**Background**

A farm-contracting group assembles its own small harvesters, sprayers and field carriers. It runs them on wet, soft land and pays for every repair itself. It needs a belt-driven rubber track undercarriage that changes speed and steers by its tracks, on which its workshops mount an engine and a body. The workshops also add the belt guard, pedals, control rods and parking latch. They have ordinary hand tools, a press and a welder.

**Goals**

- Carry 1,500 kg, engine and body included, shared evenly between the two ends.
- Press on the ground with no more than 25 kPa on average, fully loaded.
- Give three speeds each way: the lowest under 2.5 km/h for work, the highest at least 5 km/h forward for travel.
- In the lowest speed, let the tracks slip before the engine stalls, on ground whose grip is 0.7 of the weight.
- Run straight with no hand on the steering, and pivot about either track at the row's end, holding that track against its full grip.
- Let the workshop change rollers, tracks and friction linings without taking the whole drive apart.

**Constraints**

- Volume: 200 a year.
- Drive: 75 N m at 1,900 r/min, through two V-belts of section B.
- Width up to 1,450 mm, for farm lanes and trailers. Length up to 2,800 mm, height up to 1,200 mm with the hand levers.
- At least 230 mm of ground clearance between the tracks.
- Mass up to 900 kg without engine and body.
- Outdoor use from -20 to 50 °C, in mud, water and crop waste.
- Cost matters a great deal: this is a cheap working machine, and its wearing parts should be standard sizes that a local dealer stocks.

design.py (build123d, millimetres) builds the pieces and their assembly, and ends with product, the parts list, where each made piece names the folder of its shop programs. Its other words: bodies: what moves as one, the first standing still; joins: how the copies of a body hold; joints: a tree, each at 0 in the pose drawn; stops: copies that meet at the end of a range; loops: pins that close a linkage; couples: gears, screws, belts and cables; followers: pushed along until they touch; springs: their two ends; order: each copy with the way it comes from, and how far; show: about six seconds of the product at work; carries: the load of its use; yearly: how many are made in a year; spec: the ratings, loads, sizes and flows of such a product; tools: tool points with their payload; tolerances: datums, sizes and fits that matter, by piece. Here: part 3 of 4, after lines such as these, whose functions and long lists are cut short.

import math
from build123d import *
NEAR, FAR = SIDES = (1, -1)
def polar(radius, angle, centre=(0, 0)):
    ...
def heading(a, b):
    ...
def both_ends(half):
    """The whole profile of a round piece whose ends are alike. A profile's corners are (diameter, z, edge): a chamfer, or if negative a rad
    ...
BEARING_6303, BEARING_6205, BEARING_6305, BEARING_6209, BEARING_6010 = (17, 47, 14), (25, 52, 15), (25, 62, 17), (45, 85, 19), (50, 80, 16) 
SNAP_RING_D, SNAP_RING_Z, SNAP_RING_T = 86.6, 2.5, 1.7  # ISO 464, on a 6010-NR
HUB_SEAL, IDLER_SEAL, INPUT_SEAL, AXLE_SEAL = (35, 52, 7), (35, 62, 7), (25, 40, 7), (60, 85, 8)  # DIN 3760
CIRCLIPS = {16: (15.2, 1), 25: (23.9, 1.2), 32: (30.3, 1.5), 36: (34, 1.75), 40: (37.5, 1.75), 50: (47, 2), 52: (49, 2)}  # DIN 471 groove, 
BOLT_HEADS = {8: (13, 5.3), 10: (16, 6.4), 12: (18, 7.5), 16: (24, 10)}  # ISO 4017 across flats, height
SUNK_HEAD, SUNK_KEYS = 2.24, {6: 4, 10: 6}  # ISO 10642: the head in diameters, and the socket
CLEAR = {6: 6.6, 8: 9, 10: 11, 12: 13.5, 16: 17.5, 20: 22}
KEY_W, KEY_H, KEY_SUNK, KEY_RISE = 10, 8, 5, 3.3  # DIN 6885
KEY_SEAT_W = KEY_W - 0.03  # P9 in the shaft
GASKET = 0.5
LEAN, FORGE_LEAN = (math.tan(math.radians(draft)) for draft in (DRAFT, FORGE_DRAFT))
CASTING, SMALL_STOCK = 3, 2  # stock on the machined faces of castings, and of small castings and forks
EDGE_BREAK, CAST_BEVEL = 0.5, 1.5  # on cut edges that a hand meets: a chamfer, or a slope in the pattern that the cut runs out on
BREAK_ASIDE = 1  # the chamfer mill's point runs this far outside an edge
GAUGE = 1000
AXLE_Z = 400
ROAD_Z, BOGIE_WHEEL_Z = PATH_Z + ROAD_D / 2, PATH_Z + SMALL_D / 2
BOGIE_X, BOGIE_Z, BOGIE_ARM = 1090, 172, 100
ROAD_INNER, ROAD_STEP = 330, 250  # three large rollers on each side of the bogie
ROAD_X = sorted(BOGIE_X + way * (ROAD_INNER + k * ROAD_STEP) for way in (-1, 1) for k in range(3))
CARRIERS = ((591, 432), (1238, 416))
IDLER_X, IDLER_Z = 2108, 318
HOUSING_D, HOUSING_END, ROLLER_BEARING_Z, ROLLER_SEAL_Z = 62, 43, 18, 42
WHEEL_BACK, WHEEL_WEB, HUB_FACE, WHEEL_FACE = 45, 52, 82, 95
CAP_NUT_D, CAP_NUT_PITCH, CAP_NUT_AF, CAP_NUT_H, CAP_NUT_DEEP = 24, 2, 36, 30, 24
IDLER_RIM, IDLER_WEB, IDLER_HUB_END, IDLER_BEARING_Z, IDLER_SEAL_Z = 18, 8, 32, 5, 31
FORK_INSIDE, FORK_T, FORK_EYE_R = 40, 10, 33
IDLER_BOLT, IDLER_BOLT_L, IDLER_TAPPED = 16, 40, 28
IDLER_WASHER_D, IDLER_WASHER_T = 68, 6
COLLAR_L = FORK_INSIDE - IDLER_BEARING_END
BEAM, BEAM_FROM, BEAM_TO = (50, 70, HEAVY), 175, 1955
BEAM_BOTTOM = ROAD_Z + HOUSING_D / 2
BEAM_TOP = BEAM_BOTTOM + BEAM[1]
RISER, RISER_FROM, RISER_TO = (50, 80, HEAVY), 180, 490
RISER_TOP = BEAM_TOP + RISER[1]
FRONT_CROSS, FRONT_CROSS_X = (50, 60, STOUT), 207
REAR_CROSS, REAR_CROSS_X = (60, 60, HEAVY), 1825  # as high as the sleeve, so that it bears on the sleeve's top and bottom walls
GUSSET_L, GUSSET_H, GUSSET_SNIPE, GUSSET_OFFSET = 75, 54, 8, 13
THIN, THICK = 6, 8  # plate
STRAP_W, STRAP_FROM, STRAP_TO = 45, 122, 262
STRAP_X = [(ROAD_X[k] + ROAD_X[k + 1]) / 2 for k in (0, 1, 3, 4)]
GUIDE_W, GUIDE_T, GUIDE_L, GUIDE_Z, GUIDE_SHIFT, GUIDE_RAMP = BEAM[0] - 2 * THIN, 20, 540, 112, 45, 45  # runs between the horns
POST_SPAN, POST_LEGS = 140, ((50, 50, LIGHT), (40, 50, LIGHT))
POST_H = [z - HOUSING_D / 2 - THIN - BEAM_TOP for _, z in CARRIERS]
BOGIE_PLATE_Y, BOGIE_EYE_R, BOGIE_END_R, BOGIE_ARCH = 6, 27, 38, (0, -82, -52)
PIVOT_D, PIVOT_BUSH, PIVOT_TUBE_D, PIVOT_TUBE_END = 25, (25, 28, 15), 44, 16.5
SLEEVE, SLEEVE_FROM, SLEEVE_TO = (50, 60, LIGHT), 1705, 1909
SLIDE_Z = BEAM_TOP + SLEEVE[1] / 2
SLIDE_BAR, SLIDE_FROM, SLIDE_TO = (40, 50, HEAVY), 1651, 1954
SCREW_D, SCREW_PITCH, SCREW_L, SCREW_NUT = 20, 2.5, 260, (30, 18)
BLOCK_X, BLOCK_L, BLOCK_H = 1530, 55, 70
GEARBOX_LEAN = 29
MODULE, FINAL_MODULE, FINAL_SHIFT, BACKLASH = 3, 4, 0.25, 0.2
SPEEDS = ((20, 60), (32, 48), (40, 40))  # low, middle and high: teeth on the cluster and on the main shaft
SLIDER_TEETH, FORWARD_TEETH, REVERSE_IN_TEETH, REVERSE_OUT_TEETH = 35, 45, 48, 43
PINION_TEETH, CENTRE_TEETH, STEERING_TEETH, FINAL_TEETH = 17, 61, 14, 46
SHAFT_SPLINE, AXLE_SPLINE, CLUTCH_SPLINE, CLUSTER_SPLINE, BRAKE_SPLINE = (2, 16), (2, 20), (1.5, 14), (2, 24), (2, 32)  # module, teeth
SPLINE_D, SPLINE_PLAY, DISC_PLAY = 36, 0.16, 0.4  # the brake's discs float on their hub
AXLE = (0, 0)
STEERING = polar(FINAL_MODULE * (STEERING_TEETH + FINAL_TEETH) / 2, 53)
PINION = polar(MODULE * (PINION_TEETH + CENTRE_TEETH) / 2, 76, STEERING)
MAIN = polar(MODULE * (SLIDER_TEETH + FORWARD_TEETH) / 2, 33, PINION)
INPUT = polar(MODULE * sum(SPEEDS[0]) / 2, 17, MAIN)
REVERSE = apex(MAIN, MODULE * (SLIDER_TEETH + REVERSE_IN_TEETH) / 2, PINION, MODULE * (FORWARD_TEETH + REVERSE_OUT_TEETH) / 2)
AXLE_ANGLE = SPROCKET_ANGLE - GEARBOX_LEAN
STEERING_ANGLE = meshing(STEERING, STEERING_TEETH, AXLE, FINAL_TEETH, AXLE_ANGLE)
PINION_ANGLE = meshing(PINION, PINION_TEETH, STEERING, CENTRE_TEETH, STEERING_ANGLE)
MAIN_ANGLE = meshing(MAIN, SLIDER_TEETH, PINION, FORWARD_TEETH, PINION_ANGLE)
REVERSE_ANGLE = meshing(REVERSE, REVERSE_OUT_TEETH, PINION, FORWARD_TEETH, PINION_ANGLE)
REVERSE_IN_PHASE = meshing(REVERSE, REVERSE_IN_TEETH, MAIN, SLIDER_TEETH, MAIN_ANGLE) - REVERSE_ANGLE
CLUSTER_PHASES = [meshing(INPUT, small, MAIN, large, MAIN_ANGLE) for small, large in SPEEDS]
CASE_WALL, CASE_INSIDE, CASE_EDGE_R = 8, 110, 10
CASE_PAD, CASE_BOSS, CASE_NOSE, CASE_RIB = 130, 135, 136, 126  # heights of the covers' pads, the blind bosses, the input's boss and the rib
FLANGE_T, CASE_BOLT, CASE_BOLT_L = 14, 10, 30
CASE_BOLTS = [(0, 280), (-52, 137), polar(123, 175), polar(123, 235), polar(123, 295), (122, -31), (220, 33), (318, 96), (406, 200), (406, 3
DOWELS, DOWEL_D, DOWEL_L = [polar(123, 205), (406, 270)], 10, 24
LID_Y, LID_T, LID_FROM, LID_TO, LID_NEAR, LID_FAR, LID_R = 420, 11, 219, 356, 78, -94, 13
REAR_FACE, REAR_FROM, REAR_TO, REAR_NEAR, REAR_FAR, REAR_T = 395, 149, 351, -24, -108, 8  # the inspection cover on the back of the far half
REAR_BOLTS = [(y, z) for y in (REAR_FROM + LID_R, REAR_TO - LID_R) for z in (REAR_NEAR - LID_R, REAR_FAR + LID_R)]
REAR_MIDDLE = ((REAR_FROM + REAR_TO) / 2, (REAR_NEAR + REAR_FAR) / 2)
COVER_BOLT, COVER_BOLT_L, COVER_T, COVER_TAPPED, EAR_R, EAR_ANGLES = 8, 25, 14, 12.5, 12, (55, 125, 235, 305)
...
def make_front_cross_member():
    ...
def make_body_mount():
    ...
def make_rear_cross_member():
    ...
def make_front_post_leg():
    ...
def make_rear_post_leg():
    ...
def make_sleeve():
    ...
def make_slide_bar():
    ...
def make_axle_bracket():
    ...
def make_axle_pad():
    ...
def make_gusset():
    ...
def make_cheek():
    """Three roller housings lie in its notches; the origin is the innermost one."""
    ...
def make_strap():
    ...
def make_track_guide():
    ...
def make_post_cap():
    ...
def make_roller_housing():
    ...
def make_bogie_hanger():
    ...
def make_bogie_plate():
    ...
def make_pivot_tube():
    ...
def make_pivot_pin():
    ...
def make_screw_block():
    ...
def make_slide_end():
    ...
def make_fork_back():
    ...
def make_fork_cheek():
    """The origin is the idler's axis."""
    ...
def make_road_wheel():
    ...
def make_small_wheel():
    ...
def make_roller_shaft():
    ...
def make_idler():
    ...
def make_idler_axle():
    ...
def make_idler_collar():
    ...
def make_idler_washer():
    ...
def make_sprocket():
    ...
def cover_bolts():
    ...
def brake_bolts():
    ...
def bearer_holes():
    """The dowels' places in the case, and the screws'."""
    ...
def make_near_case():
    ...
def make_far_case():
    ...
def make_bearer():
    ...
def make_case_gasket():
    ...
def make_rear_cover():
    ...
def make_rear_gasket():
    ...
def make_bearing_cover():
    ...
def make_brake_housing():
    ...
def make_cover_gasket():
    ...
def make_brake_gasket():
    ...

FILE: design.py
def tube_lugs():
    """The axle tube's flange and feet as cast, drafted both ways from the plane y = 0."""
    bolt_x, bolt_y = TUBE_BOLTS[0]
    reach, height = bolt_x + TUBE_EAR_R, bolt_y + TUBE_EAR_R
    blocks = [(-reach, reach, CASE_PAD - CASTING, TUBE_FLANGE_FACE + SMALL_STOCK, height, TUBE_FLANGE_R)]
    blocks += [(FOOT_X - FOOT_T - SMALL_STOCK, FOOT_X + CASTING, z - FOOT_W / 2, z + FOOT_W / 2, FOOT_H / 2, TUBE_FOOT_R) for z in FEET_Z]
    blocks += [(TUBE_BORE / 4, FOOT_X - 5, z - FOOT_W / 2 - 2, z + FOOT_W / 2 + 2, TUBE_NECK_D / 2 - 6, TUBE_FOOT_R) for z in FEET_Z]
    with BuildPart() as lugs:
        for x0, x1, z0, z1, h, r in blocks:
            for way in (-1, 1):
                with BuildSketch(Plane.XZ), Locations(((x0 + x1) / 2, (z0 + z1) / 2)):
                    RectangleRounded(x1 - x0 + 2 * h * LEAN, z1 - z0 + 2 * h * LEAN, r)
                with BuildSketch(Plane.XZ.offset(way * h)), Locations(((x0 + x1) / 2, (z0 + z1) / 2)):
                    RectangleRounded(x1 - x0, z1 - z0, r)
                loft(ruled=True)
    return lugs.part


def head_seat_line():
    """Across the seat of two of the flange's bolts, and out over a chamfer at each edge: (y, z)."""
    edge, run = TUBE_BOLTS[0][1] + TUBE_EAR_R - EDGE_BREAK, 4
    return [(-edge - run, TUBE_FLANGE_FACE - run), (-edge, TUBE_FLANGE_FACE), (edge, TUBE_FLANGE_FACE), (edge + run, TUBE_FLANGE_FACE - run)]


def head_step_rim(way):
    """Just outside the edge of the step from that seat up to the cast skin."""
    edge = TUBE_BOLTS[0][1] + TUBE_EAR_R
    return [(way * TUBE_HEAD_SEAT, y, TUBE_FLANGE_FACE + SMALL_STOCK + (edge - abs(y)) * LEAN + BREAK_ASIDE) for y in (-edge - 2, 0, edge + 2)]


def make_axle_tube():
    with BuildPart() as housing:
        add(tube_lugs())
        with Locations((0, 0, CASE_PAD)):
            Box(200, 200, 20, align=(Align.CENTER, Align.CENTER, Align.MAX), mode=Mode.SUBTRACT)  # the flange's face
            Cylinder(TUBE_BORE / 2 + 4, TUBE_END, align=BASE, mode=Mode.SUBTRACT)
        with Locations((FOOT_X, 0, sum(FEET_Z) / 2)):
            Box(20, 200, FEET_Z[1] - FEET_Z[0] + 2 * FOOT_W, align=(Align.MIN, Align.CENTER, Align.CENTER), mode=Mode.SUBTRACT)  # the soles
        revolve(half_section(AXLE_TUBE), Axis.Z)
        for way in ENDS:
            with BuildSketch(Plane.YZ.offset(way * TUBE_HEAD_SEAT)):
                Polygon(*head_seat_line(), *[(y, z + 20) for y, z in head_seat_line()[::-3]], align=None)
            extrude(amount=40, dir=(way, 0, 0), mode=Mode.SUBTRACT)  # the seats of the bolts' heads
            add(edge_break(Plane((way * TUBE_HEAD_SEAT, 0, 0), z_dir=(way, 0, 0)), head_step_rim(way)), mode=Mode.SUBTRACT)
        with Locations(*[(*p, CASE_PAD) for p in TUBE_BOLTS]):
            Cylinder(CLEAR[TUBE_BOLT] / 2, TUBE_FLANGE_T, align=BASE, mode=Mode.SUBTRACT)
        with Locations(*[Pos(FOOT_X - FOOT_T, way * FOOT_BOLT_Y, z) * Rot(0, -90, 0) for z in FEET_Z for way in (-1, 1)]):
            Cylinder(CLEAR[FOOT_BOLT] / 2, 3 * FOOT_T, mode=Mode.SUBTRACT)
            Cylinder(FOOT_BOLT, 5, align=BASE, mode=Mode.SUBTRACT)  # spot faces
    return housing.part


# ---- Shafts and gears
def make_input_shaft():
    with BuildPart() as shaft:
        revolve(half_section(INPUT_SHAFT), Axis.Z)
        extrude(tooth_gaps(*SHAFT_SPLINE, -CASE_INSIDE, backlash=SPLINE_PLAY), 2 * CASE_INSIDE, mode=Mode.SUBTRACT)
        extrude(tooth_gaps(*CLUTCH_SPLINE, DISC_HUB_Z, backlash=SPLINE_PLAY), PILOT_Z - DISC_HUB_Z, mode=Mode.SUBTRACT)
    return shaft.part


def gear_shaft(clips):
    with BuildPart() as shaft:
        revolve(half_section(splined_shaft(clips)), Axis.Z)
        extrude(tooth_gaps(*SHAFT_SPLINE, -CASE_INSIDE, backlash=SPLINE_PLAY), 2 * CASE_INSIDE, mode=Mode.SUBTRACT)
    return shaft.part


def make_main_shaft():
    return gear_shaft(MAIN_CLIPS)


def make_reverse_shaft():
    return gear_shaft(REVERSE_CLIPS)


def key_seat(width):
    with BuildSketch(Plane.YZ.offset(KEYED_D / 2 - KEY_SUNK), mode=Mode.PRIVATE) as seat, Locations((0, (FORWARD_Z + FORWARD_CLIP_Z) / 2)):
        SlotOverall(FORWARD_KEY_L, width, rotation=90)
    return seat.sketch


def make_pinion_shaft():
    with BuildPart() as shaft:
        revolve(half_section(PINION_SHAFT), Axis.Z)
        extrude(tooth_gaps(MODULE, PINION_TEETH, -PINION_W / 2), PINION_W, mode=Mode.SUBTRACT)
        extrude(key_seat(KEY_SEAT_W), KEY_H, mode=Mode.SUBTRACT)
    return shaft.part


def make_steering_shaft():
    return turned(STEERING_SHAFT)


def make_half_shaft():
    with BuildPart() as shaft:
        revolve(half_section(HALF_SHAFT), Axis.Z)
        for start, end in AXLE_HOBBED:
            extrude(tooth_gaps(*AXLE_SPLINE, start, backlash=SPLINE_PLAY), end - start, mode=Mode.SUBTRACT)
    return shaft.part


def make_speed_cluster():
    with BuildPart() as cluster:
        revolve(half_section(CLUSTER), Axis.Z)
        for k, way in ((0, 1), (2, -1)):
            teeth, z, phase = SPEEDS[k][0], CLUSTER_Z[k], CLUSTER_PHASES[k]
            extrude(tooth_gaps(MODULE, teeth, z - SPEED_W / 2, phase=phase), SPEED_W, mode=Mode.SUBTRACT)
            add(tooth_points(teeth, z + way * SPEED_W / 2, way, phase), mode=Mode.SUBTRACT)
        extrude(tooth_gaps(*CLUSTER_SPLINE, CLUSTER_FROM, backlash=SPLINE_PLAY), CLUSTER_SPLINE_TO - CLUSTER_FROM, mode=Mode.SUBTRACT)
        extrude(spline_hole(SHAFT_SPLINE, CLUSTER_FROM), CLUSTER_TO - CLUSTER_FROM, mode=Mode.SUBTRACT)
    return cluster.part


def speed_wheel(teeth, pointed, profile=None, spline=SHAFT_SPLINE, phase=0):
    with BuildPart() as gear:
        revolve(half_section(profile or flat_gear(teeth, spline)), Axis.Z)
        extrude(tooth_gaps(MODULE, teeth, -SPEED_W / 2, phase=phase), SPEED_W, mode=Mode.SUBTRACT)
        for way in pointed:
            add(tooth_points(teeth, way * SPEED_W / 2, way, phase), mode=Mode.SUBTRACT)
        extrude(spline_hole(spline, -SPEED_W), 2 * SPEED_W, mode=Mode.SUBTRACT)
    return gear.part


def make_middle_pinion():
    return speed_wheel(SPEEDS[1][0], (1, -1), spline=CLUSTER_SPLINE, phase=CLUSTER_PHASES[1])


def make_low_gear():
    with BuildPart() as gear:
        add(speed_wheel(SPEEDS[0][1], (-1,)))
        with PolarLocations(PULLER_R, PULLER_HOLES):
            Hole(PULLER_D / 2)
    return gear.part


def make_middle_gear():
    return speed_wheel(SPEEDS[1][1], (1, -1))


def make_high_gear():
    return speed_wheel(SPEEDS[2][1], (1,), HIGH_GEAR)


def make_gear_spacer():
    return turned(GEAR_SPACER)


def make_reversing_gear():
    with BuildPart() as gear:
        revolve(half_section(SLIDER), Axis.Z)
        extrude(tooth_gaps(MODULE, SLIDER_TEETH, -REVERSING_W), REVERSING_W, mode=Mode.SUBTRACT)
        for z, way in ((0, 1), (-REVERSING_W, -1)):
            add(tooth_points(SLIDER_TEETH, z, way), mode=Mode.SUBTRACT)
        extrude(spline_hole(SHAFT_SPLINE, -SLIDER_L), SLIDER_L, mode=Mode.SUBTRACT)
    return gear.part


def make_forward_gear():
    with BuildPart() as gear:
        revolve(half_section(hub_gear(FORWARD_TEETH, FORWARD_HUB_L, KEYED_D)), Axis.Z)
        extrude(tooth_gaps(MODULE, FORWARD_TEETH, 0), REVERSING_W, mode=Mode.SUBTRACT)
        add(tooth_points(FORWARD_TEETH, REVERSING_W, 1), mode=Mode.SUBTRACT)
        Box(KEYED_D / 2 + KEY_RISE, KEY_W, FORWARD_HUB_L, align=(Align.MIN, Align.CENTER, Align.MIN), mode=Mode.SUBTRACT)
    return gear.part

def reverse_gear(teeth, phase=0, pointed=False):
    with BuildPart() as gear:
        revolve(half_section(hub_gear(teeth, REVERSE_HUB_L)), Axis.Z)
        extrude(tooth_gaps(MODULE, teeth, 0, phase=phase), REVERSING_W, mode=Mode.SUBTRACT)
        if pointed:
            add(tooth_points(teeth, REVERSING_W, 1, phase), mode=Mode.SUBTRACT)
        extrude(spline_hole(SHAFT_SPLINE, 0), REVERSE_HUB_L, mode=Mode.SUBTRACT)
    return gear.part


def make_reverse_input_gear():
    return reverse_gear(REVERSE_IN_TEETH, REVERSE_IN_PHASE, pointed=True)


def make_reverse_output_gear():
    return reverse_gear(REVERSE_OUT_TEETH)


def make_centre_gear():
    with BuildPart() as gear:
        revolve(half_section(CENTRE_GEAR), Axis.Z)
        extrude(tooth_gaps(MODULE, CENTRE_TEETH, 0), CENTRE_W / 2, both=True, mode=Mode.SUBTRACT)
        with PolarLocations(PULLER_R, PULLER_HOLES):
            Hole(PULLER_D / 2)
        for z in (JAW_FLOOR, -JAW_TOP):
            extrude(jaw_gaps(z, 180 / JAWS), JAW_H, dir=(0, 0, 1), mode=Mode.SUBTRACT)
    return gear.part


def make_steering_pinion():
    with BuildPart() as pinion:
        revolve(half_section(STEERING_PINION), Axis.Z)
        extrude(tooth_gaps(FINAL_MODULE, STEERING_TEETH, STEERING_TEETH_FROM, FINAL_SHIFT), STEERING_TEETH_TO - STEERING_TEETH_FROM, mode=Mode.SUBTRACT)
        extrude(jaw_gaps(JAW_FLOOR, 0), JAW_H + 0.5, dir=(0, 0, 1), mode=Mode.SUBTRACT)
        extrude(hexagon(STEERING_TIP_D, BRAKE_HUB_Z) - hexagon(BRAKE_HEX - 0.1, BRAKE_HUB_Z), BRAKE_HUB_SEAT, mode=Mode.SUBTRACT)
    return pinion.part


def make_thrust_ring():
    return turned(THRUST_RING)


def make_brake_hub():
    with BuildPart() as hub:
        revolve(half_section(BRAKE_HUB), Axis.Z)
        extrude(tooth_gaps(*BRAKE_SPLINE, BRAKE_HUB_Z, backlash=DISC_PLAY), BRAKE_HUB_L, mode=Mode.SUBTRACT)
        extrude(hexagon(BRAKE_HEX + 0.05, BRAKE_HUB_Z), BRAKE_HUB_SEAT, mode=Mode.SUBTRACT)
    return hub.part


def make_brake_plate():
    with BuildSketch() as outline:
        Circle(PACK_D / 2)
        with PolarLocations(BRAKE_BORE / 2, BRAKE_LUGS):
            Circle(SCALLOP_D / 2 - 0.2)
        RegularPolygon((BRAKE_BORE + SCALLOP_D) / 2 - 0.7, BRAKE_LUGS, major_radius=False, rotation=180 / BRAKE_LUGS, mode=Mode.INTERSECT)  # the lugs' tips
    return plate(outline.sketch, BRAKE_PLATE_T, [(0, 0, PACK_BORE)])


def make_brake_disc():
    """The linings' oil grooves are left undrawn"""
    with BuildPart() as disc:
        Cylinder(PACK_D / 2, BRAKE_DISC_T, align=BASE)
        extrude(spline_hole(BRAKE_SPLINE, 0), BRAKE_DISC_T, mode=Mode.SUBTRACT)
    return disc.part


def make_pack_ring():
    with BuildPart() as snap:
        add(ring(*PACK_RING))
        with Locations(Rot(0, 0, 180 / BRAKE_LUGS)):
            Box(PACK_D, 12, PACK_RING[2], align=(Align.MIN, Align.CENTER, Align.MIN), mode=Mode.SUBTRACT)
    return snap.part


def make_steering_bush():
    return ring(STEERING_BUSH[0], STEERING_BORE + BUSH_PRESS, STEERING_BUSH[2])


def make_spring_seat():
    return turned(SPRING_SEAT)


def coil(spring):
    return turned([(spring["outer"], 0), (spring["outer"], spring["fitted_length"]), (spring["outer"] - 2 * spring["wire"], spring["fitted_length"]), (spring["outer"] - 2 * spring["wire"], 0)])


def make_steering_spring():
    return coil(STEERING_SPRING)


def make_final_gear():
    with BuildPart() as gear:
        revolve(half_section(FINAL_GEAR), Axis.Z)
        extrude(tooth_gaps(FINAL_MODULE, FINAL_TEETH, FINAL_FROM, -FINAL_SHIFT), FINAL_TO - FINAL_FROM, mode=Mode.SUBTRACT)
        extrude(spline_hole(AXLE_SPLINE, FINAL_FROM), AXLE_HUB_L, mode=Mode.SUBTRACT)
    return gear.part


# ---- Forks and levers
def release_fork_forging(stock=0):
    """Parted on y = 0, with stock on the hub's ends; the fingers' tips always have theirs."""
    finger, lean = [(0, 0, FORK_HUB_R), (27, -25, -15), (FORK_ARM + SMALL_STOCK, 0, FORK_NOSE), (27, 25, -15)], 2 * FORK_HUB_R * FORGE_LEAN
    end, gap, reach = FORK_W / 2 + stock, FORK_GAP / 2, 2 * FORK_HUB_R
    with BuildPart() as fork:
        extrude(wrapped(finger), FORK_W, both=True)
        with BuildSketch(Plane.YZ):
            Polygon((-reach, -gap - lean), (0, -gap), (reach, -gap - lean), (reach, gap + lean), (0, gap), (-reach, gap + lean), align=None)
        extrude(amount=2 * FORK_ARM, both=True, mode=Mode.SUBTRACT)
        Cylinder(FORK_HUB_R, FORK_W)
        with BuildSketch(Plane.YZ):
            Polygon((-reach, lean - end), (0, -end), (reach, lean - end), (reach, end - lean), (0, end), (-reach, end - lean), align=None)
        extrude(amount=2 * FORK_ARM, both=True, mode=Mode.INTERSECT)
    return fork.part


def fork_nose():
    """The corner where a pad's crown ends."""
    return FORK_ARM + FORK_NOSE, FORK_PAD_H - FORK_CROWN_R + math.sqrt(FORK_CROWN_R**2 - FORK_NOSE**2)


def make_release_fork():
    back, (x, y) = FORK_ARM - FORK_TIP_RUN, fork_nose()
    with BuildSketch() as finger:
        with BuildLine():
            Polyline((FORK_ARM, FORK_PAD_H), (back, FORK_PAD_H), (back, -FORK_PAD_H), (FORK_ARM, -FORK_PAD_H))
            RadiusArc((FORK_ARM, -FORK_PAD_H), (x, -y), -FORK_CROWN_R)
            Line((x, -y), (x, y))
            RadiusArc((x, y), (FORK_ARM, FORK_PAD_H), -FORK_CROWN_R)
        make_face()
    with BuildPart() as fork:
        add(release_fork_forging(SMALL_STOCK))
        Box(4 * FORK_ARM, 4 * FORK_HUB_R, FORK_W, mode=Mode.INTERSECT)
        with BuildSketch():
            with Locations((FORK_ARM, 0)):
                Rectangle(2 * FORK_TIP_RUN, 4 * FORK_HUB_R)
            with Locations(*[(back, way * (FORK_PAD_H + 10)) for way in (-1, 1)]):
                SlotOverall(20, 10, rotation=90)  # where the cutter goes in and out
            add(finger.sketch, mode=Mode.SUBTRACT)
        extrude(amount=FORK_W, both=True, mode=Mode.SUBTRACT)
        Cylinder(FORK_SHAFT_D / 2, FORK_W, mode=Mode.SUBTRACT)
        Cylinder(FORK_PIN_D / 2, 2 * FORK_HUB_R, rotation=(90, 0, 0), mode=Mode.SUBTRACT)
    return fork.part


def make_fork_shaft():
    with BuildPart() as shaft:
        revolve(half_section(FORK_SHAFT), Axis.Z)
        Cylinder(FORK_PIN_D / 2, FORK_SHAFT_D, rotation=(90, 0, 0), mode=Mode.SUBTRACT)
    return shaft.part


def arm(eye, heel, heel_r):
    outline = wrapped([(0, 0, ARM_HUB_R), (*eye, ARM_TIP_R)]) + wrapped([(0, 0, heel_r), (*heel, heel_r)])
    return plate(outline, ARM_T, [(0, 0, FORK_SHAFT_D), (*eye, ARM_HOLE)])


def make_steering_lever():
    return arm((STEERING_ARM_L, 0), (0, HEEL_L + 2), HEEL_R)


def clutch_arm():
    return arm(polar(CLUTCH_ARM_L, CLUTCH_CRANK), (-CLUTCH_TAIL_L - 4, 0), CLUTCH_TAIL_R)


def make_clutch_lever():
    with BuildPart() as lever:
        add(clutch_arm())
        chamfer([edge for face in lever.faces().filter_by(Plane.XY) for edge in face.outer_wire().edges()], EDGE_BREAK)
    return lever.part


def socket_place(shift):
    """From the rail and the fork's blade."""
    return shift["tower"][0] - shift["rail"][0], shift["tower"][1] - shift["groove"]


def gear_place(shift):
    """From the rail."""
    return shift["shaft"][0] - shift["rail"][0], shift["shaft"][1] - shift["rail"][1]


def shift_fork_casting(shift, stock=0):
    """The origin is on the rail, in the middle of the blade, where the mould parts. Stock is left on the hub's ends and the prongs' faces."""
    rail_y, gear, notch = shift["rail"][1], gear_place(shift), SHIFT_NOTCH / 2 - SMALL_STOCK
    way, tip = heading((0, 0), gear), (SHIFT_RING_R - notch) / 2
    tips = [(*polar(notch + tip, way + turn, polar(SHIFT_PRONG, way, gear)), tip) for turn in (-90, 90)]
    heels = [(*polar(notch + tip, way + turn, gear), tip - 1.5) for turn in (-115, 115)]
    hollows = [(x - shift["rail"][0], y - rail_y, -r) for x, y, r in shift["clears"]]
    block = corners(-4, min(SOCKET_BOTTOM - rail_y, -PLUNGER["d"]), socket_place(shift)[0] + SOCKET_D / 2 + 5, SOCKET_TOP - rail_y, 4)
    with BuildPart() as fork:
        for side, end in zip((-1, 1), shift["hub"]):
            loft(drafted([(0, 0, SHIFT_HUB_R)], 0, end + side * stock), ruled=True)
            loft(drafted(block, 0, end + side * stock), ruled=True)
            loft(drafted([(0, 0, SHIFT_HUB_R - 2), heels[0], (*gear, -notch - 1), heels[1], *hollows], 0, side * SHIFT_WEB / 2), ruled=True)
            loft(drafted([(*gear, SHIFT_RING_R), tips[0], (*gear, -notch), tips[1]], 0, side * (SHIFT_FORK_T / 2 + stock)), ruled=True)
    return fork.part


def shift_fork(shift):
    (x, z), gear = socket_place(shift), gear_place(shift)
    with BuildPart() as fork:
        add(shift_fork_casting(shift))
        with BuildSketch(), Locations(Pos(gear) * Rot(0, 0, heading((0, 0), gear)) * Pos(SHIFT_RING_R, 0)):
            SlotCenterToCenter(2 * SHIFT_RING_R, SHIFT_NOTCH)
        extrude(amount=SHIFT_FORK_T, both=True, mode=Mode.SUBTRACT)
        Hole(RAIL_D / 2)
        with Locations(Pos(x, SOCKET_TOP - shift["rail"][1], z) * Rot(90, 0, 0)):
            add(turned([(0, 0), (SOCKET_D, 0), (SOCKET_D, SOCKET_DEEP), (0, SOCKET_DEEP + 0.3 * SOCKET_D)]), mode=Mode.SUBTRACT)
        with Locations(Pos(0, 0, shift["plunger"]) * Rot(0, 90, 0)):
            Cylinder(PLUNGER["d"] / 2, 50, align=BASE, mode=Mode.SUBTRACT)
    return fork.part


def make_speed_fork():
    return shift_fork(SHIFTS["speed"])


def make_reversing_fork():
    return shift_fork(SHIFTS["reversing"])


def make_speed_rail():
    return turned(rail_profile(SHIFTS["speed"]))


def make_reversing_rail():
    return turned(rail_profile(SHIFTS["reversing"]))


def shift_lever_section():
    with BuildSketch(Plane.XZ, mode=Mode.PRIVATE) as section:
        with Locations((0, -LEVER_DROP)):
            Circle(LEVER_TIP_D / 2)
        with Locations((0, -LEVER_DROP - LEVER_TIP_H)):
            Rectangle(LEVER_TIP_D, LEVER_TIP_D, align=(Align.MIN, Align.MIN), mode=Mode.INTERSECT)
        add(Plane.XZ.to_local_coords(half_section(LEVER_SHANK)))
        fillet(section.vertices().sort_by_distance((LEVER_NECK / 2, LEVER_TIP_H - LEVER_DROP, 0))[0], 2)
    return section.sketch


def make_shift_lever():
    with BuildPart() as lever:
        revolve(shift_lever_section(), Axis.Z)
        Cylinder((LEVER_PIN_D + 0.1) / 2, 2 * LEVER_D, rotation=(0, 90, 0), mode=Mode.SUBTRACT)
    return lever.part


def lever_ball_section():
    with BuildSketch(Plane.XZ, mode=Mode.PRIVATE) as section:
        Circle((LEVER_BALL_D - 0.3) / 2)
        with Locations(((LEVER_D + 0.1) / 2, 0)):
            Rectangle(LEVER_BALL_D, LEVER_BALL_H, align=(Align.MIN, Align.CENTER), mode=Mode.INTERSECT)
    return section.sketch


def make_lever_ball():
    with BuildPart() as ball:
        revolve(lever_ball_section(), Axis.Z)
        Cylinder((LEVER_PIN_D + 0.1) / 2, LEVER_BALL_D, rotation=(0, 90, 0), mode=Mode.SUBTRACT)
    return ball.part


def make_lever_boot():
    """Its rim is stretched over the tower's head, and its neck grips the lever."""
    bore, rim = LEVER_D / 2 - BOOT_GRIP, 90 - BOOT_ANGLE
    inside, outside = ([polar(TOWER_HEAD_R + wall + room, angle) for room, angle in zip((-BOOT_LIP, *BOOT_CLEAR), (rim, 45, top))] for wall, top in ((0, 75), (BOOT_T, 70)))
    with BuildPart() as boot:
        with BuildSketch(Plane.XZ):
            with BuildLine():
                ThreePointArc(*inside)
                Polyline(inside[2], (bore, inside[2][1] + 1), (bore, BOOT_TOP), (BOOT_NECK_D / 2 - 1, BOOT_TOP), outside[2])
                ThreePointArc(*outside)
                Line(outside[0], inside[0])
            make_face()
        revolve(axis=Axis.Z)
    return boot.part


# ---- Clutch
def ring_of(radius, count, phase=0):
    return [polar(radius, phase + 360 * k / count) for k in range(count)]


def make_pulley():
    with BuildPart() as pulley:
        revolve(half_section(PULLEY), Axis.Z)
        with Locations(*[(*p, SPRING_FOOT) for p in ring_of(CLUTCH_SPRING_R, CLUTCH_SPRINGS)]):
            Cylinder(SPRING_POCKET_D / 2, 10, align=BASE, mode=Mode.SUBTRACT)
        with Locations(*[(*p, PULLEY_BACK) for p in ring_of(PILLAR_R, PILLARS)]):
            Cylinder(PILLAR_D / 2, PULLEY_WEB - PULLEY_BACK, align=BASE, mode=Mode.SUBTRACT)
        with Locations(*[(*p, CLUTCH_COVER_Z) for p in ring_of(CLUTCH_BOLT_R, CLUTCH_RIBS)]):
            add(tapped(COVER_BOLT, CLUTCH_TAPPED), mode=Mode.SUBTRACT)
    return pulley.part


def clutch_ribs():
    with BuildPart() as ribs:
        for k in range(CLUTCH_RIBS):
            way = 360 * k / CLUTCH_RIBS
            for r, top in ((CLUTCH_HUB_D / 2 - 4, CLUTCH_HUB_TOP - 1), (CLUTCH_RIB_END - 4, CLUTCH_COVER_FACE + 5)):
                with BuildSketch(Plane(origin=(*polar(r, way), CLUTCH_COVER_FACE - 1), x_dir=(*polar(1, way + 90), 0), z_dir=(*polar(1, way), 0))):
                    Trapezoid(CLUTCH_RIB_T + 2, top - CLUTCH_COVER_FACE + 1, 86, align=(Align.CENTER, Align.MIN))
            loft(ruled=True)
    return ribs.part


def make_clutch_cover():
    with BuildPart() as cover:
        revolve(half_section(CLUTCH_COVER), Axis.Z)
        add(clutch_ribs())
        with Locations(*[(*p, CLUTCH_COVER_Z) for p in ring_of(CLUTCH_BOLT_R, CLUTCH_RIBS)]):
            Cylinder(CLUTCH_BOLT_HOLE / 2, CLUTCH_COVER_T, align=BASE, mode=Mode.SUBTRACT)
    return cover.part


def make_pressure_plate():
    with BuildPart() as pressure:
        revolve(half_section(PRESSURE_PLATE), Axis.Z)
        with Locations(*[(*p, PLATE_BACK) for p in ring_of(CLUTCH_SPRING_R, CLUTCH_SPRINGS)]):
            Cylinder(SPRING_POCKET_D / 2, SPRING_HEAD - PLATE_BACK, align=BASE, mode=Mode.SUBTRACT)
        with Locations(*[(*p, PLATE_FACE) for p in ring_of(PILLAR_R, PILLARS)]):
            CounterSinkHole(CLEAR[PILLAR_SCREW] / 2, SUNK_HEAD * PILLAR_SCREW / 2, PLATE_FACE - PLATE_BACK, 90)
    return pressure.part


def make_release_sleeve():
    with BuildPart() as sleeve:
        revolve(half_section(RELEASE_SLEEVE), Axis.Z)
        with Locations(*[(*p, RELEASE_FLANGE_Z) for p in ring_of(PILLAR_R, PILLARS)]):
            Cylinder(PILLAR_SCREW / 2, RELEASE_FACE - RELEASE_FLANGE_Z, align=BASE, mode=Mode.SUBTRACT)
    return sleeve.part


def make_clutch_pillar():
    return turned(PILLAR)


def make_clutch_spring():
    return coil(CLUTCH_SPRING)


def make_clutch_disc():
    web = PLATE_FACE + DISC_T / 2
    with BuildPart() as disc:
        revolve(half_section([(spline_bore(CLUTCH_SPLINE), DISC_HUB_Z), (DISC_HUB_D, DISC_HUB_Z, 1), (DISC_HUB_D, web - 1), (LINING_BORE, web - 1), (LINING_BORE, PLATE_FACE), (DISC_D, PLATE_FACE),
                              (DISC_D, CLUTCH_COVER_Z), (LINING_BORE, CLUTCH_COVER_Z), (LINING_BORE, web + 1), (DISC_HUB_D, web + 1), (DISC_HUB_D, CLUTCH_COVER_Z - 1), (spline_bore(CLUTCH_SPLINE), CLUTCH_COVER_Z - 1)]), Axis.Z)
        extrude(spline_hole(CLUTCH_SPLINE, PLATE_BACK), PILOT_Z - PLATE_BACK, mode=Mode.SUBTRACT)
    return disc.part


# ---- Standard parts
def ring(bore, outside, width):
    return turned([(bore, 0), (outside, 0), (outside, width), (bore, width)])


def ball_track(size, gap=0):
    """Where the two parts of a bearing meet."""
    bore, outside, width = size
    land, floor = (bore + share * (outside - bore) + 2 * gap for share in (0.32, 0.26))
    return [(land, 0), (land, width / 3 + gap), (floor, width / 3 + gap), (floor, 2 * width / 3 - gap), (land, 2 * width / 3 - gap), (land, width)]


def make_inner_ring(size):
    return turned([(size[0], 0), *ball_track(size), (size[0], size[2])])


def make_outer_ring(size):
    """Balls, cage and seals are drawn as part of it"""
    return turned([(size[1], 0, 0.3), *ball_track(size, 0.2), (size[1], size[2], 0.3)])


def make_snap_ringed_outer():
    with BuildPart() as outer:
        add(make_outer_ring(BEARING_6010))
        with Locations((0, 0, SNAP_RING_Z)):
            add(ring(BEARING_6010[1] - 3, SNAP_RING_D, SNAP_RING_T))
    return outer.part


def make_seal(size):
    """The air side lies on z = 0."""
    bore, outside, w = size
    return turned([(bore + 3, 0), (outside, 0, 0.5), (outside, w, 0.5), (outside - 4, w), (outside - 4, 2), (bore + 4.5, 2), (bore + 5, w - 0.5), (bore + 3, w - 0.5), (bore, 0.72 * w), (bore + 2.5, 2), (bore, 0.6)])


def make_circlip(size):
    floor, t = CIRCLIPS[size]
    width = 1.5 + size / 14
    with BuildPart() as clip:
        with BuildSketch():
            with Locations((0, 0.2 * width)):
                Circle(floor / 2 + 0.8 * width)
            with Locations((0, -floor / 2)):
                RectangleRounded(4 * width, 2.6 * width, 1)
            Circle(floor / 2, mode=Mode.SUBTRACT)
            Rectangle(width, floor, align=(Align.CENTER, Align.MAX), mode=Mode.SUBTRACT)
        extrude(amount=t)
    return clip.part


def hexagon_head(across, height, bore=0, foot=0):
    with BuildPart() as head:
        extrude(hexagon(across, foot), height)
        corner, edge = across * 1.16, across * 0.06
        revolve(half_section([(bore, foot), (across, foot), (corner, foot + edge), (corner, foot + height - edge), (across, foot + height), (bore, foot + height)]), Axis.Z, mode=Mode.INTERSECT)
    return head.part


def make_bolt(d, length):
    with BuildPart() as bolt:
        add(hexagon_head(*BOLT_HEADS[d]))
        revolve(half_section([(0, 0), (d, 0), (d, -length, 0.06 * d), (0, -length)]), Axis.Z)
    return bolt.part


def make_cap_nut():
    with BuildPart() as nut:
        add(hexagon_head(CAP_NUT_AF, CAP_NUT_H))
        Cylinder(CAP_NUT_D / 2, CAP_NUT_DEEP, align=BASE, mode=Mode.SUBTRACT)
    return nut.part


def make_sunk_screw(d, length):
    with BuildPart() as screw:
        revolve(half_section([(0, -length), (d, -length, 0.1 * d), (d, (1 - SUNK_HEAD) * d / 2), (SUNK_HEAD * d, 0), (0, 0)]), Axis.Z)
        extrude(hexagon(SUNK_KEYS[d], 0), -0.4 * d, mode=Mode.SUBTRACT)
    return screw.part


def make_plug(vented=False):
    with BuildPart() as plug:
        revolve(half_section([(0, -12), (PLUG_D, -12, 1), (PLUG_D, 0), (21, 0), (21, 3), (0, 3)]), Axis.Z)
        add(hexagon_head(17, 6, foot=3))
        if vented:
            revolve(half_section([(0, 9), (10, 9), (10, 13), (16, 13), (16, 20, -3), (0, 20)]), Axis.Z)
    return plug.part


def make_pin(d, length):
    return turned([(0, 0), (d, 0, 0.05 * d), (d, length, 0.05 * d), (0, length)])


def make_tension_screw():
    return turned([(0, 0), (SCREW_D, 0, 1), (SCREW_D, -SCREW_L, 1), (0, -SCREW_L)])


def make_spring_pin():
    with BuildPart() as pin:
        revolve(half_section(both_ends([(FORK_PIN_D, FORK_PIN_L / 2, 0.7), (0.6 * FORK_PIN_D, FORK_PIN_L / 2)])), Axis.Z)
        Box(FORK_PIN_D, 0.8, FORK_PIN_L, align=(Align.MIN, Align.CENTER, Align.CENTER), mode=Mode.SUBTRACT)
    return pin.part


def make_key():
    with BuildPart() as key:
        extrude(key_seat(KEY_W), KEY_H)
    return key.part


def make_o_ring(size):
    with BuildPart() as seal:
        Torus((size[0] + size[1]) / 2, size[1] / 2)
    return seal.part


def make_plunger_body():
    d, length, r = PLUNGER["d"], PLUNGER["length"], PLUNGER["ball"] / 2
    lip = 0.12 * r
    mouth = math.sqrt(r**2 - (r - PLUNGER["stroke"] - lip) ** 2) + 0.02  # rolled in, it keeps the ball
    with BuildPart() as body:
        revolve(half_section([(0, -length), (d, -length, 0.08 * d), (d, 0, 0.08 * d), (2 * mouth, 0), (2 * mouth, -lip), (2 * r + 0.1, -lip), (2 * r + 0.1, -lip - 0.6 * length), (0, -lip - 0.6 * length)]), Axis.Z)
        with Locations((0, 0, -length)):
            Box(2 * d, *PLUNGER["slot"], align=BASE, mode=Mode.SUBTRACT)
    return body.part


def make_plunger_ball():
    with BuildPart() as ball, Locations((0, 0, PLUNGER["stroke"] - PLUNGER["ball"] / 2)):
        Sphere(PLUNGER["ball"] / 2)
    return ball.part


# ---- Places. Round pieces lie with their z toward the viewer, or away if flipped.
GEARBOX = Pos(0, 0, AXLE_Z) * Rot(0, -GEARBOX_LEAN, 0) * Rot(90, 0, 0)
LID = GEARBOX * Pos(0, LID_Y + GASKET, 0) * Rot(-90, 0, 0)
ENDS = (1, -1)
SHAFTS = {"input": (INPUT, 0), "main": (MAIN, MAIN_ANGLE), "pinion": (PINION, PINION_ANGLE), "reverse": (REVERSE, REVERSE_ANGLE), "steering": (STEERING, STEERING_ANGLE), "axle": (AXLE, AXLE_ANGLE), "pulley": (INPUT, PULLEY_ANGLE)}
CASE_BEARINGS = [(shaft, side, z) for shaft, z in (("main", CASE_INSIDE), ("reverse", CASE_INSIDE), ("steering", STEERING_BEARING_Z)) for side in SIDES]
REAR_COVER = GEARBOX * Location(Plane((REAR_FACE, *REAR_MIDDLE), x_dir=(0, 1, 0), z_dir=(1, 0, 0)))
ROLLERS = ([(side, x, ROAD_Z) for side in SIDES for x in ROAD_X] + [(side, BOGIE_X + way * BOGIE_ARM, BOGIE_WHEEL_Z) for side in SIDES for way in (-1, 1)] + [(side, *carrier) for side in SIDES for carrier in CARRIERS])
LARGE, ON_BOGIES = 2 * len(ROAD_X), 4  # the rollers are counted in this order; the carriers come last
RIB_ANGLE = 110


def flip(way):
    return Rot(0 if way > 0 else 180, 0, 0)


def beside(side, x, z, y=0):
    return Pos(x, y - side * GAUGE / 2, z)


def across(side, x, z, end=1, along=0):
    return beside(side, x, z) * Rot(90, 0, 0) * flip(end) * Pos(0, 0, along)


def upright(side, x, z, y, thickness):
    """For a plate that stands lengthwise with its middle at y."""
    return across(side, x, z, 1, -y - thickness / 2)


def on(shaft, z=0, side=1):
    centre, angle = SHAFTS[shaft]
    return GEARBOX * Pos(*centre) * Rot(0, 0, angle) * flip(side) * Pos(0, 0, z)


def on_case(point, z=0, side=1, angle=0):
    return GEARBOX * Pos(*point) * Rot(0, 0, angle) * flip(side) * Pos(0, 0, z)


def on_tube(side, z=0):
    return on_case(AXLE, z, side, -GEARBOX_LEAN)


def on_rail(shift, z=0):
    """At the fork's blade, one step from the middle."""
    return on_case(shift["rail"], shift["groove"] + shift["step"] + z)


def lever_lean(shift):
    return math.degrees(math.asin(shift["step"] / LEVER_DROP))


def on_tower(shift):
    return GEARBOX * Pos(shift["tower"][0], PIVOT_Y, shift["tower"][1]) * Rot(-90 - lever_lean(shift), 0, 0)


def on_plunger(shift):
    """At the plunger's nose, with z toward the rail."""
    return on_rail(shift, shift["plunger"]) * Pos(RAIL_JOURNAL / 2 + PLUNGER["gap"], 0, 0) * Rot(0, -90, 0)


FORKS = [GEARBOX * Location(Plane((*STEERING_FORK[:2], side * STEERING_FORK[2]), x_dir=(0, -1, 0), z_dir=(1, 0, 0))) for side in SIDES] + [GEARBOX * Location(Plane(CLUTCH_FORK, x_dir=(1, 0, 0), z_dir=(0, 1, 0)))]

if __name__ == "__main__":
    shifts = list(SHIFTS.values())
    track, side_beam, riser, gusset, cheek, strap, guide = make_track(), make_side_beam(), make_riser(), make_gusset(), make_cheek(), make_strap(), make_track_guide()
    front_leg, rear_leg, post_cap, housing, bracket, pad = make_front_post_leg(), make_rear_post_leg(), make_post_cap(), make_roller_housing(), make_axle_bracket(), make_axle_pad()

    hanger, bogie_plate, pivot_tube, pivot_pin, pivot_bush = make_bogie_hanger(), make_bogie_plate(), make_pivot_tube(), make_pivot_pin(), ring(*PIVOT_BUSH)
    sleeve, block, slide_bar, slide_end, fork_back, fork_cheek = make_sleeve(), make_screw_block(), make_slide_bar(), make_slide_end(), make_fork_back(), make_fork_cheek()
    road_wheel, small_wheel, roller_shaft, cap_nut, hub_seal = make_road_wheel(), make_small_wheel(), make_roller_shaft(), make_cap_nut(), make_seal(HUB_SEAL)
    idler, idler_axle, collar, idler_washer, idler_bolt = make_idler(), make_idler_axle(), make_idler_collar(), make_idler_washer(), make_bolt(IDLER_BOLT, IDLER_BOLT_L)
    inner, outer, axle_inner, axle_outer = make_inner_ring(BEARING_6205), make_outer_ring(BEARING_6205), make_inner_ring(BEARING_6209), make_outer_ring(BEARING_6209)
    idler_inner, idler_outer, idler_seal = make_inner_ring(BEARING_6305), make_outer_ring(BEARING_6305), make_seal(IDLER_SEAL)
    bearer, bearer_screw, hub_inner, hub_outer = make_bearer(), make_sunk_screw(BEARER_SCREW, BEARER_SCREW_L), make_inner_ring(BEARING_6010), make_snap_ringed_outer()
    screw, screw_nut, screw_washer = make_tension_screw(), hexagon_head(*SCREW_NUT, SCREW_D), ring(21, 37, 3)
    sprocket, half_shaft, final_gear, axle_tube, tube_o_ring, axle_seal = make_sprocket(), make_half_shaft(), make_final_gear(), make_axle_tube(), make_o_ring(TUBE_O_RING), make_seal(AXLE_SEAL)
    axle_nut, axle_washer, tube_bolt, foot_bolt = hexagon_head(*AXLE_NUT, AXLE_THREAD), ring(*AXLE_WASHER), make_bolt(TUBE_BOLT, TUBE_BOLT_L), make_bolt(FOOT_BOLT, FOOT_BOLT_L)
    cover, cover_gasket, brake_housing, brake_gasket, cover_bolt = make_bearing_cover(), make_cover_gasket(), make_brake_housing(), make_brake_gasket(), make_bolt(COVER_BOLT, COVER_BOLT_L)
    case_bolt, dowel, plug, clutch_bolt = make_bolt(CASE_BOLT, CASE_BOLT_L), make_pin(DOWEL_D, DOWEL_L), make_plug(), make_bolt(COVER_BOLT, CLUTCH_BOLT_L)
    steering_shaft, pinion, steering_bush, steering_spring, spring_seat = make_steering_shaft(), make_steering_pinion(), make_steering_bush(), make_steering_spring(), make_spring_seat()
    thrust_ring, thrust_race, thrust_cage = make_thrust_ring(), ring(*THRUST_BEARING[:2], THRUST_WASHER), ring(*THRUST_BEARING[:2], THRUST_BEARING[2] - THRUST_WASHER)
    brake_hub, brake_plate, brake_disc, pack_ring, boot = make_brake_hub(), make_brake_plate(), make_brake_disc(), make_pack_ring(), make_lever_boot()
    release_fork, fork_shaft, fork_pin, o_ring, steering_lever, rest_pin = make_release_fork(), make_fork_shaft(), make_spring_pin(), make_o_ring(FORK_O_RING), make_steering_lever(), make_pin(STOP_PIN_D, STOP_PIN_L)
    shift_lever, lever_ball, lever_pin, plunger_body, plunger_ball = make_shift_lever(), make_lever_ball(), make_pin(LEVER_PIN_D, LEVER_PIN_L), make_plunger_body(), make_plunger_ball()
    clutch_spring, pillar, pillar_screw, clips = make_clutch_spring(), make_clutch_pillar(), make_sunk_screw(PILLAR_SCREW, PILLAR_SCREW_L), {size: make_circlip(size) for size in CIRCLIPS}
    assembly = Compound(children=[
        *[beside(s, (BEAM_FROM + BEAM_TO) / 2, BEAM_BOTTOM + BEAM[1] / 2) * side_beam for s in SIDES],  # Side beam
        *[beside(s, (RISER_FROM + RISER_TO) / 2, BEAM_TOP + RISER[1] / 2) * riser for s in SIDES],  # Riser
        Pos(FRONT_CROSS_X, 0, RISER_TOP + FRONT_CROSS[1] / 2) * Rot(0, 0, 90) * make_front_cross_member(),  # Front cross member-1
        Pos(REAR_CROSS_X, 0, SLIDE_Z) * Rot(0, 0, 90) * make_rear_cross_member(),  # Rear cross member-1
        Pos(REAR_CROSS_X, 0, RISER_TOP + FRONT_CROSS[1] - RISER[1] / 2) * Rot(0, 0, 90) * make_body_mount(),  # Body mount-1
        *[upright(s, FRONT_CROSS_X + FRONT_CROSS[0] / 2, RISER_TOP, e * GUSSET_OFFSET, THICK) * gusset for s in SIDES for e in ENDS],  # Gusset
        *[beside(s, REAR_CROSS_X - REAR_CROSS[0] / 2, SLIDE_Z + e * GUSSET_OFFSET, s * SLEEVE[0] / 2) * Rot(0, 0, 180) * flip(-s) * Pos(0, 0, -THICK / 2) * gusset for s in SIDES for e in ENDS],  # Gusset
        *[beside(s, BOGIE_X + way * ROAD_INNER, ROAD_Z, e * (BEAM[0] - THIN) / 2) * Rot(0, 0, 90 - 90 * way) * Rot(90, 0, 0) * Pos(0, 0, -THIN / 2) * cheek for s in SIDES for way in (-1, 1) for e in ENDS],  # Cheek
        *[upright(s, x, STRAP_FROM, e * (BEAM[0] + THIN) / 2, THIN) * strap for s in SIDES for x in STRAP_X for e in ENDS],  # Strap
        *[beside(s, BOGIE_X + way * (ROAD_INNER + ROAD_STEP - GUIDE_SHIFT), GUIDE_Z) * guide for s in SIDES for way in (-1, 1)],  # Track guide
        *[beside(s, CARRIERS[0][0] + e * (POST_SPAN - POST_LEGS[0][1]) / 2, BEAM_TOP + POST_H[0] / 2) * Rot(0, 90, 0) * front_leg for s in SIDES for e in ENDS],  # Front post leg
        *[beside(s, CARRIERS[1][0] + e * (POST_SPAN - POST_LEGS[1][0]) / 2, BEAM_TOP + POST_H[1] / 2) * Rot(0, 0, 90) * Rot(0, 90, 0) * rear_leg for s in SIDES for e in ENDS],  # Rear post leg
        *[beside(s, x, BEAM_TOP + h) * post_cap for s in SIDES for (x, _), h in zip(CARRIERS, POST_H)],  # Post cap
        *[Pos(FOOT_X + PAD_T + BRACKET_RUN / 2, -s * y, AXLE_Z - BRACKET_FALL / 2) * Rot(0, BRACKET_SLOPE, 0) * bracket for s in SIDES for y in FEET_Z],  # Axle bracket
        *[Pos(FOOT_X, -s * y, AXLE_Z) * Rot(0, 90, 0) * Rot(0, 0, 90) * pad for s in SIDES for y in FEET_Z],  # Axle pad
        *[upright(s, BOGIE_X, BOGIE_Z, e * (BEAM[0] - THICK) / 2, THICK) * hanger for s in SIDES for e in ENDS],  # Bogie hanger
        *[upright(s, BOGIE_X, BOGIE_Z, e * (BOGIE_PLATE_Y + THICK / 2), THICK) * bogie_plate for s in SIDES for e in ENDS],  # Bogie plate
        *[across(s, BOGIE_X, BOGIE_Z) * pivot_tube for s in SIDES],  # Pivot tube
        *[across(s, BOGIE_X, BOGIE_Z, e, PIVOT_TUBE_END - PIVOT_BUSH[2]) * pivot_bush for s in SIDES for e in ENDS],  # Pivot bush
        *[across(s, BOGIE_X, BOGIE_Z, s) * pivot_pin for s in SIDES],  # Pivot pin
        *[across(s, BOGIE_X, BOGIE_Z, -s, BEAM[0] / 2) * screw_washer for s in SIDES],  # Pivot washer
        *[across(s, BOGIE_X, BOGIE_Z, -s, BEAM[0] / 2 + 3) * screw_nut for s in SIDES],  # Pivot nut
        *[across(*roller) * housing for roller in ROLLERS],  # Roller housing
        *[across(*roller) * roller_shaft for roller in ROLLERS],  # Roller shaft
        *[across(*roller, e, ROLLER_BEARING_Z) * inner for roller in ROLLERS for e in ENDS],  # Roller bearing inner
        *[across(*roller, e, ROLLER_BEARING_Z) * outer for roller in ROLLERS for e in ENDS],  # Roller bearing outer
        *[across(*roller, -e, -ROLLER_SEAL_Z) * hub_seal for roller in ROLLERS for e in ENDS],  # Roller seal
        *[across(*roller, e) * Rot(0, 0, RIB_ANGLE) * road_wheel for roller in ROLLERS[:LARGE] for e in ENDS],  # Road wheel
        *[across(*roller, e) * Rot(0, 0, RIB_ANGLE) * small_wheel for roller in ROLLERS[LARGE:] for e in ENDS],  # Small wheel
        *[across(*roller, e, HUB_FACE) * cap_nut for roller in ROLLERS for e in ENDS],  # Cap nut
        *[beside(s, (SLEEVE_FROM + SLEEVE_TO) / 2, SLIDE_Z) * sleeve for s in SIDES],  # Sleeve
        *[beside(s, BLOCK_X, BEAM_TOP) * block for s in SIDES],  # Screw block
        *[beside(s, (SLIDE_FROM + SLIDE_TO) / 2, SLIDE_Z) * slide_bar for s in SIDES],  # Slide bar
        *[beside(s, SLIDE_FROM - THICK, SLIDE_Z) * Rot(0, 90, 0) * Rot(0, 0, 90) * slide_end for s in SIDES],  # Slide end
        *[beside(s, SLIDE_FROM, SLIDE_Z) * Rot(0, 90, 0) * screw for s in SIDES],  # Tension screw
        *[beside(s, BLOCK_X + BLOCK_L / 2, SLIDE_Z) * Rot(0, 90, 0) * screw_nut for s in SIDES],  # Adjusting nut
        *[beside(s, BLOCK_X - BLOCK_L / 2, SLIDE_Z) * Rot(0, -90, 0) * screw_nut for s in SIDES],  # Lock nut
        *[beside(s, SLIDE_TO, SLIDE_Z) * Rot(0, 90, 0) * Rot(0, 0, 90) * fork_back for s in SIDES],  # Fork back
        *[upright(s, IDLER_X, IDLER_Z, e * (FORK_INSIDE + FORK_T / 2), FORK_T) * fork_cheek for s in SIDES for e in ENDS],  # Fork cheek
        *[across(s, IDLER_X, IDLER_Z) * idler for s in SIDES],  # Idler
        *[across(s, IDLER_X, IDLER_Z) * idler_axle for s in SIDES],  # Idler axle
        *[across(s, IDLER_X, IDLER_Z, e, IDLER_BEARING_Z) * idler_inner for s in SIDES for e in ENDS],  # Idler bearing inner
        *[across(s, IDLER_X, IDLER_Z, e, IDLER_BEARING_Z) * idler_outer for s in SIDES for e in ENDS],  # Idler bearing outer
        *[across(s, IDLER_X, IDLER_Z, -e, -IDLER_SEAL_Z) * idler_seal for s in SIDES for e in ENDS],  # Idler seal
        *[across(s, IDLER_X, IDLER_Z, e, FORK_INSIDE - COLLAR_L / 2) * collar for s in SIDES for e in ENDS],  # Idler collar
        *[across(s, IDLER_X, IDLER_Z, e, FORK_INSIDE + FORK_T) * idler_washer for s in SIDES for e in ENDS],  # Idler washer
        *[across(s, IDLER_X, IDLER_Z, e, FORK_INSIDE + FORK_T + IDLER_WASHER_T) * idler_bolt for s in SIDES for e in ENDS],  # Idler bolt
        *[across(s, 0, 0) * track for s in SIDES],  # Track
        *[on("axle", 0, s) * sprocket for s in SIDES],  # Sprocket
        *[on("axle", AXLE_MID, s) * half_shaft for s in SIDES],  # Half shaft
        *[on("axle", 0, s) * final_gear for s in SIDES],  # Final gear
        *[on("axle", AXLE_MID, s) * flip(e) * Pos(0, 0, AXLE_CLAMP) * axle_washer for s in SIDES for e in ENDS],  # Axle washer
        *[on("axle", AXLE_MID, s) * flip(e) * Pos(0, 0, AXLE_CLAMP + AXLE_WASHER[2]) * axle_nut for s in SIDES for e in ENDS],  # Axle nut
        *[on("axle", z, s) * axle_inner for s in SIDES for z in (AXLE_OUTER_Z, AXLE_INNER_Z)],  # Axle bearing inner
        *[on("axle", z, s) * axle_outer for s in SIDES for z in (AXLE_OUTER_Z, AXLE_INNER_Z)],  # Axle bearing outer
        *[on("axle", 1 - TUBE_END, -s) * axle_seal for s in SIDES],  # Axle seal
        *[on_tube(s) * axle_tube for s in SIDES],  # Axle tube
        *[on_tube(s, TUBE_O_RING_Z) * tube_o_ring for s in SIDES],  # Tube O-ring
        *[on_tube(s, TUBE_FLANGE_FACE) * Pos(*p) * tube_bolt for s in SIDES for p in TUBE_BOLTS],  # Tube bolt
        *[Pos(FOOT_X - FOOT_T, -s * y, AXLE_Z + e * FOOT_BOLT_Y) * Rot(0, -90, 0) * foot_bolt for s in SIDES for y in FEET_Z for e in ENDS],  # Foot bolt
        GEARBOX * make_near_case(),  # Near case-1
        GEARBOX * make_far_case(),  # Far case-1
        on_case(AXLE, -GASKET / 2) * make_case_gasket(),  # Case gasket-1
        *[on_case(p, FLANGE_T) * case_bolt for p in CASE_BOLTS],  # Case bolt
        *[on_case(p, -DOWEL_L / 2) * dowel for p in DOWELS],  # Dowel
        *[on_case(p, CASE_PAD) * plug for p in PLUGS],  # Oil plug
        *[on_case(PINION, 0, s, COVER_ANGLE) * cover for s in SIDES],  # Bearing cover
        *[on_case(PINION, CASE_PAD, s, COVER_ANGLE) * cover_gasket for s in SIDES],  # Cover gasket
        *[on_case(STEERING, 0, s, BRAKE_ANGLE) * brake_housing for s in SIDES],  # Brake housing
        *[on_case(STEERING, CASE_PAD, s, BRAKE_ANGLE) * brake_gasket for s in SIDES],  # Brake gasket
        *[on_case(p, COVER_FACE, s) * cover_bolt for s in SIDES for p in cover_bolts() + brake_bolts()],  # Cover bolt
        REAR_COVER * make_rear_gasket(),  # Rear gasket-1
        REAR_COVER * Pos(0, 0, GASKET) * make_rear_cover(),  # Rear cover-1
        *[GEARBOX * Pos(REAR_FACE + GASKET + REAR_T, *p) * Rot(0, 90, 0) * clutch_bolt for p in REAR_BOLTS],  # Rear bolt
        *[on(shaft, z, s) * inner for shaft, s, z in CASE_BEARINGS],  # Gearbox bearing inner
        *[on(shaft, z, s) * outer for shaft, s, z in CASE_BEARINGS],  # Gearbox bearing outer
        *[on("input", CASE_INSIDE, s) * inner for s in SIDES],  # Input bearing inner
        *[on("input", CASE_INSIDE, s) * outer for s in SIDES],  # Input bearing outer
        *[on("pinion", CASE_INSIDE, s) * idler_inner for s in SIDES],  # Pinion bearing inner
        *[on("pinion", CASE_INSIDE, s) * idler_outer for s in SIDES],  # Pinion bearing outer
        on("input") * make_input_shaft(),  # Input shaft-1
        on("input", -INPUT_SEAL_Z, -1) * make_seal(INPUT_SEAL),  # Input seal-1
        on("input", SPEED_MID + SPEED_STEP) * make_speed_cluster(),  # Speed cluster-1
        on("input", SPEED_MID + SPEED_STEP + CLUSTER_Z[1]) * make_middle_pinion(),  # Middle pinion-1
        *[on("input", e * (SPEED_MID + SPEED_STEP + z), e) * clips[CLUSTER_SPLINE_D] for e, z in zip((-1, 1), CLUSTER_CLIPS)],  # Cluster circlip
        on("main") * make_main_shaft(),  # Main shaft-1
        on("main", WHEEL_Z[0]) * make_low_gear(),  # Low gear-1
        on("main", WHEEL_Z[1]) * make_middle_gear(),  # Middle gear-1
        on("main", WHEEL_Z[2]) * make_high_gear(),  # High gear-1
        on("main", (WHEEL_Z[0] + WHEEL_Z[2]) / 2) * make_gear_spacer(),  # Gear spacer-1
        *[on("main", e * z, e) * clips[SPLINE_D] for e, z in zip((-1, 1), MAIN_CLIPS)],  # Main circlip
        on("main", FORWARD_Z) * make_reversing_gear(),  # Reversing gear-1
        on("pinion") * make_pinion_shaft(),  # Pinion shaft-1
        on("pinion", -FORWARD_Z, -1) * make_forward_gear(),  # Forward gear-1
        on("pinion") * make_key(),  # Forward key-1
        on("pinion", -FORWARD_CLIP_Z, -1) * clips[KEYED_D],  # Gear circlip-1
        on("reverse") * make_reverse_shaft(),  # Reverse shaft-1
        on("reverse", -FORWARD_Z, -1) * make_reverse_output_gear(),  # Reverse output gear-1
        on("reverse", REVERSE_CLIPS[0]) * make_reverse_input_gear(),  # Reverse input gear-1
        *[on("reverse", e * z, e) * clips[SPLINE_D] for e, z in zip((-1, 1), REVERSE_CLIPS)],  # Reverse circlip
        *[on("steering", 0, s) * steering_shaft for s in SIDES],  # Steering shaft
        on("steering") * make_centre_gear(),  # Centre gear-1
        *[on("steering", CENTRE_BUSH_Z, s) * steering_bush for s in SIDES],  # Centre bush
        *[on("steering", HUB_BEARING_Z, s) * hub_inner for s in SIDES],  # Centre bearing inner
        *[on("steering", HUB_BEARING_Z, s) * hub_outer for s in SIDES],  # Centre bearing outer
        *[on_case(STEERING, BEARER_Z, s, BEARER_ANGLE) * bearer for s in SIDES],  # Bearer
        *[on_case(p, BEARER_FACE - DOWEL_L / 2, s) * dowel for s in SIDES for p in bearer_holes()[0]],  # Bearer dowel
        *[on_case(p, -BEARER_Z, -s) * bearer_screw for s in SIDES for p in bearer_holes()[1]],  # Bearer screw
        *[on("steering", 0, s) * pinion for s in SIDES],  # Steering pinion
        *[on("steering", z, s) * steering_bush for s in SIDES for z in PINION_BUSH_Z],  # Pinion bush
        *[on("steering", 0, s) * thrust_ring for s in SIDES],  # Thrust ring
        *[on("steering", THRUST_Z, s) * thrust_race for s in SIDES],  # Thrust bearing race
        *[on("steering", THRUST_Z + THRUST_WASHER, s) * thrust_cage for s in SIDES],  # Thrust bearing cage
        *[on("steering", 0, s) * brake_hub for s in SIDES],  # Brake hub
        *[on("steering", BRAKE_CLIP_Z, s) * clips[TAIL_D] for s in SIDES],  # Hub circlip
        *[on_case(STEERING, PACK_FROM + k * PACK_PITCH, s, BRAKE_ANGLE) * brake_plate for s in SIDES for k in range(BRAKE_DISCS + 1)],  # Brake plate
        *[on("steering", PACK_FROM + BRAKE_PLATE_T + PLATE_GAP + k * PACK_PITCH, s) * brake_disc for s in SIDES for k in range(BRAKE_DISCS)],  # Brake disc
        *[on_case(STEERING, PACK_RING_Z, s, BRAKE_ANGLE) * pack_ring for s in SIDES],  # Brake snap ring
        *[on("steering", STEERING_PINION_END, s) * steering_spring for s in SIDES],  # Steering spring
        *[on("steering", 0, s) * spring_seat for s in SIDES],  # Spring seat
        *[place * release_fork for place in FORKS],  # Release fork
        *[place * fork_shaft for place in FORKS],  # Fork shaft
        *[place * Rot(90, 0, 0) * fork_pin for place in FORKS],  # Fork pin
        *[place * Pos(0, 0, FORK_O_RING_Z) * o_ring for place in FORKS[:2]],  # Fork O-ring
        *[place * Pos(0, 0, ARM_Z + ARM_T / 2) * Rot(0, 0, 180) * flip(-s) * Pos(0, 0, -ARM_T / 2) * steering_lever for place, s in zip(FORKS, SIDES)],  # Steering lever
        *[place * Pos(-STOP_PIN[0], s * STOP_PIN[1], ARM_Z) * rest_pin for place, s in zip(FORKS, SIDES)],  # Stop pin
        on_case(STOP_BOSS, STOP_SCREW_Z) * make_bolt(STOP_SCREW, STOP_SCREW_L),  # Stop screw-1
        on_case(STOP_BOSS, CASE_NOSE) * hexagon_head(*STOP_NUT, STOP_SCREW),  # Stop nut-1
        FORKS[2] * Pos(0, 0, ARM_Z) * make_clutch_lever(),  # Clutch lever-1
        on_case(shifts[0]["rail"]) * make_speed_rail(),  # Speed rail-1
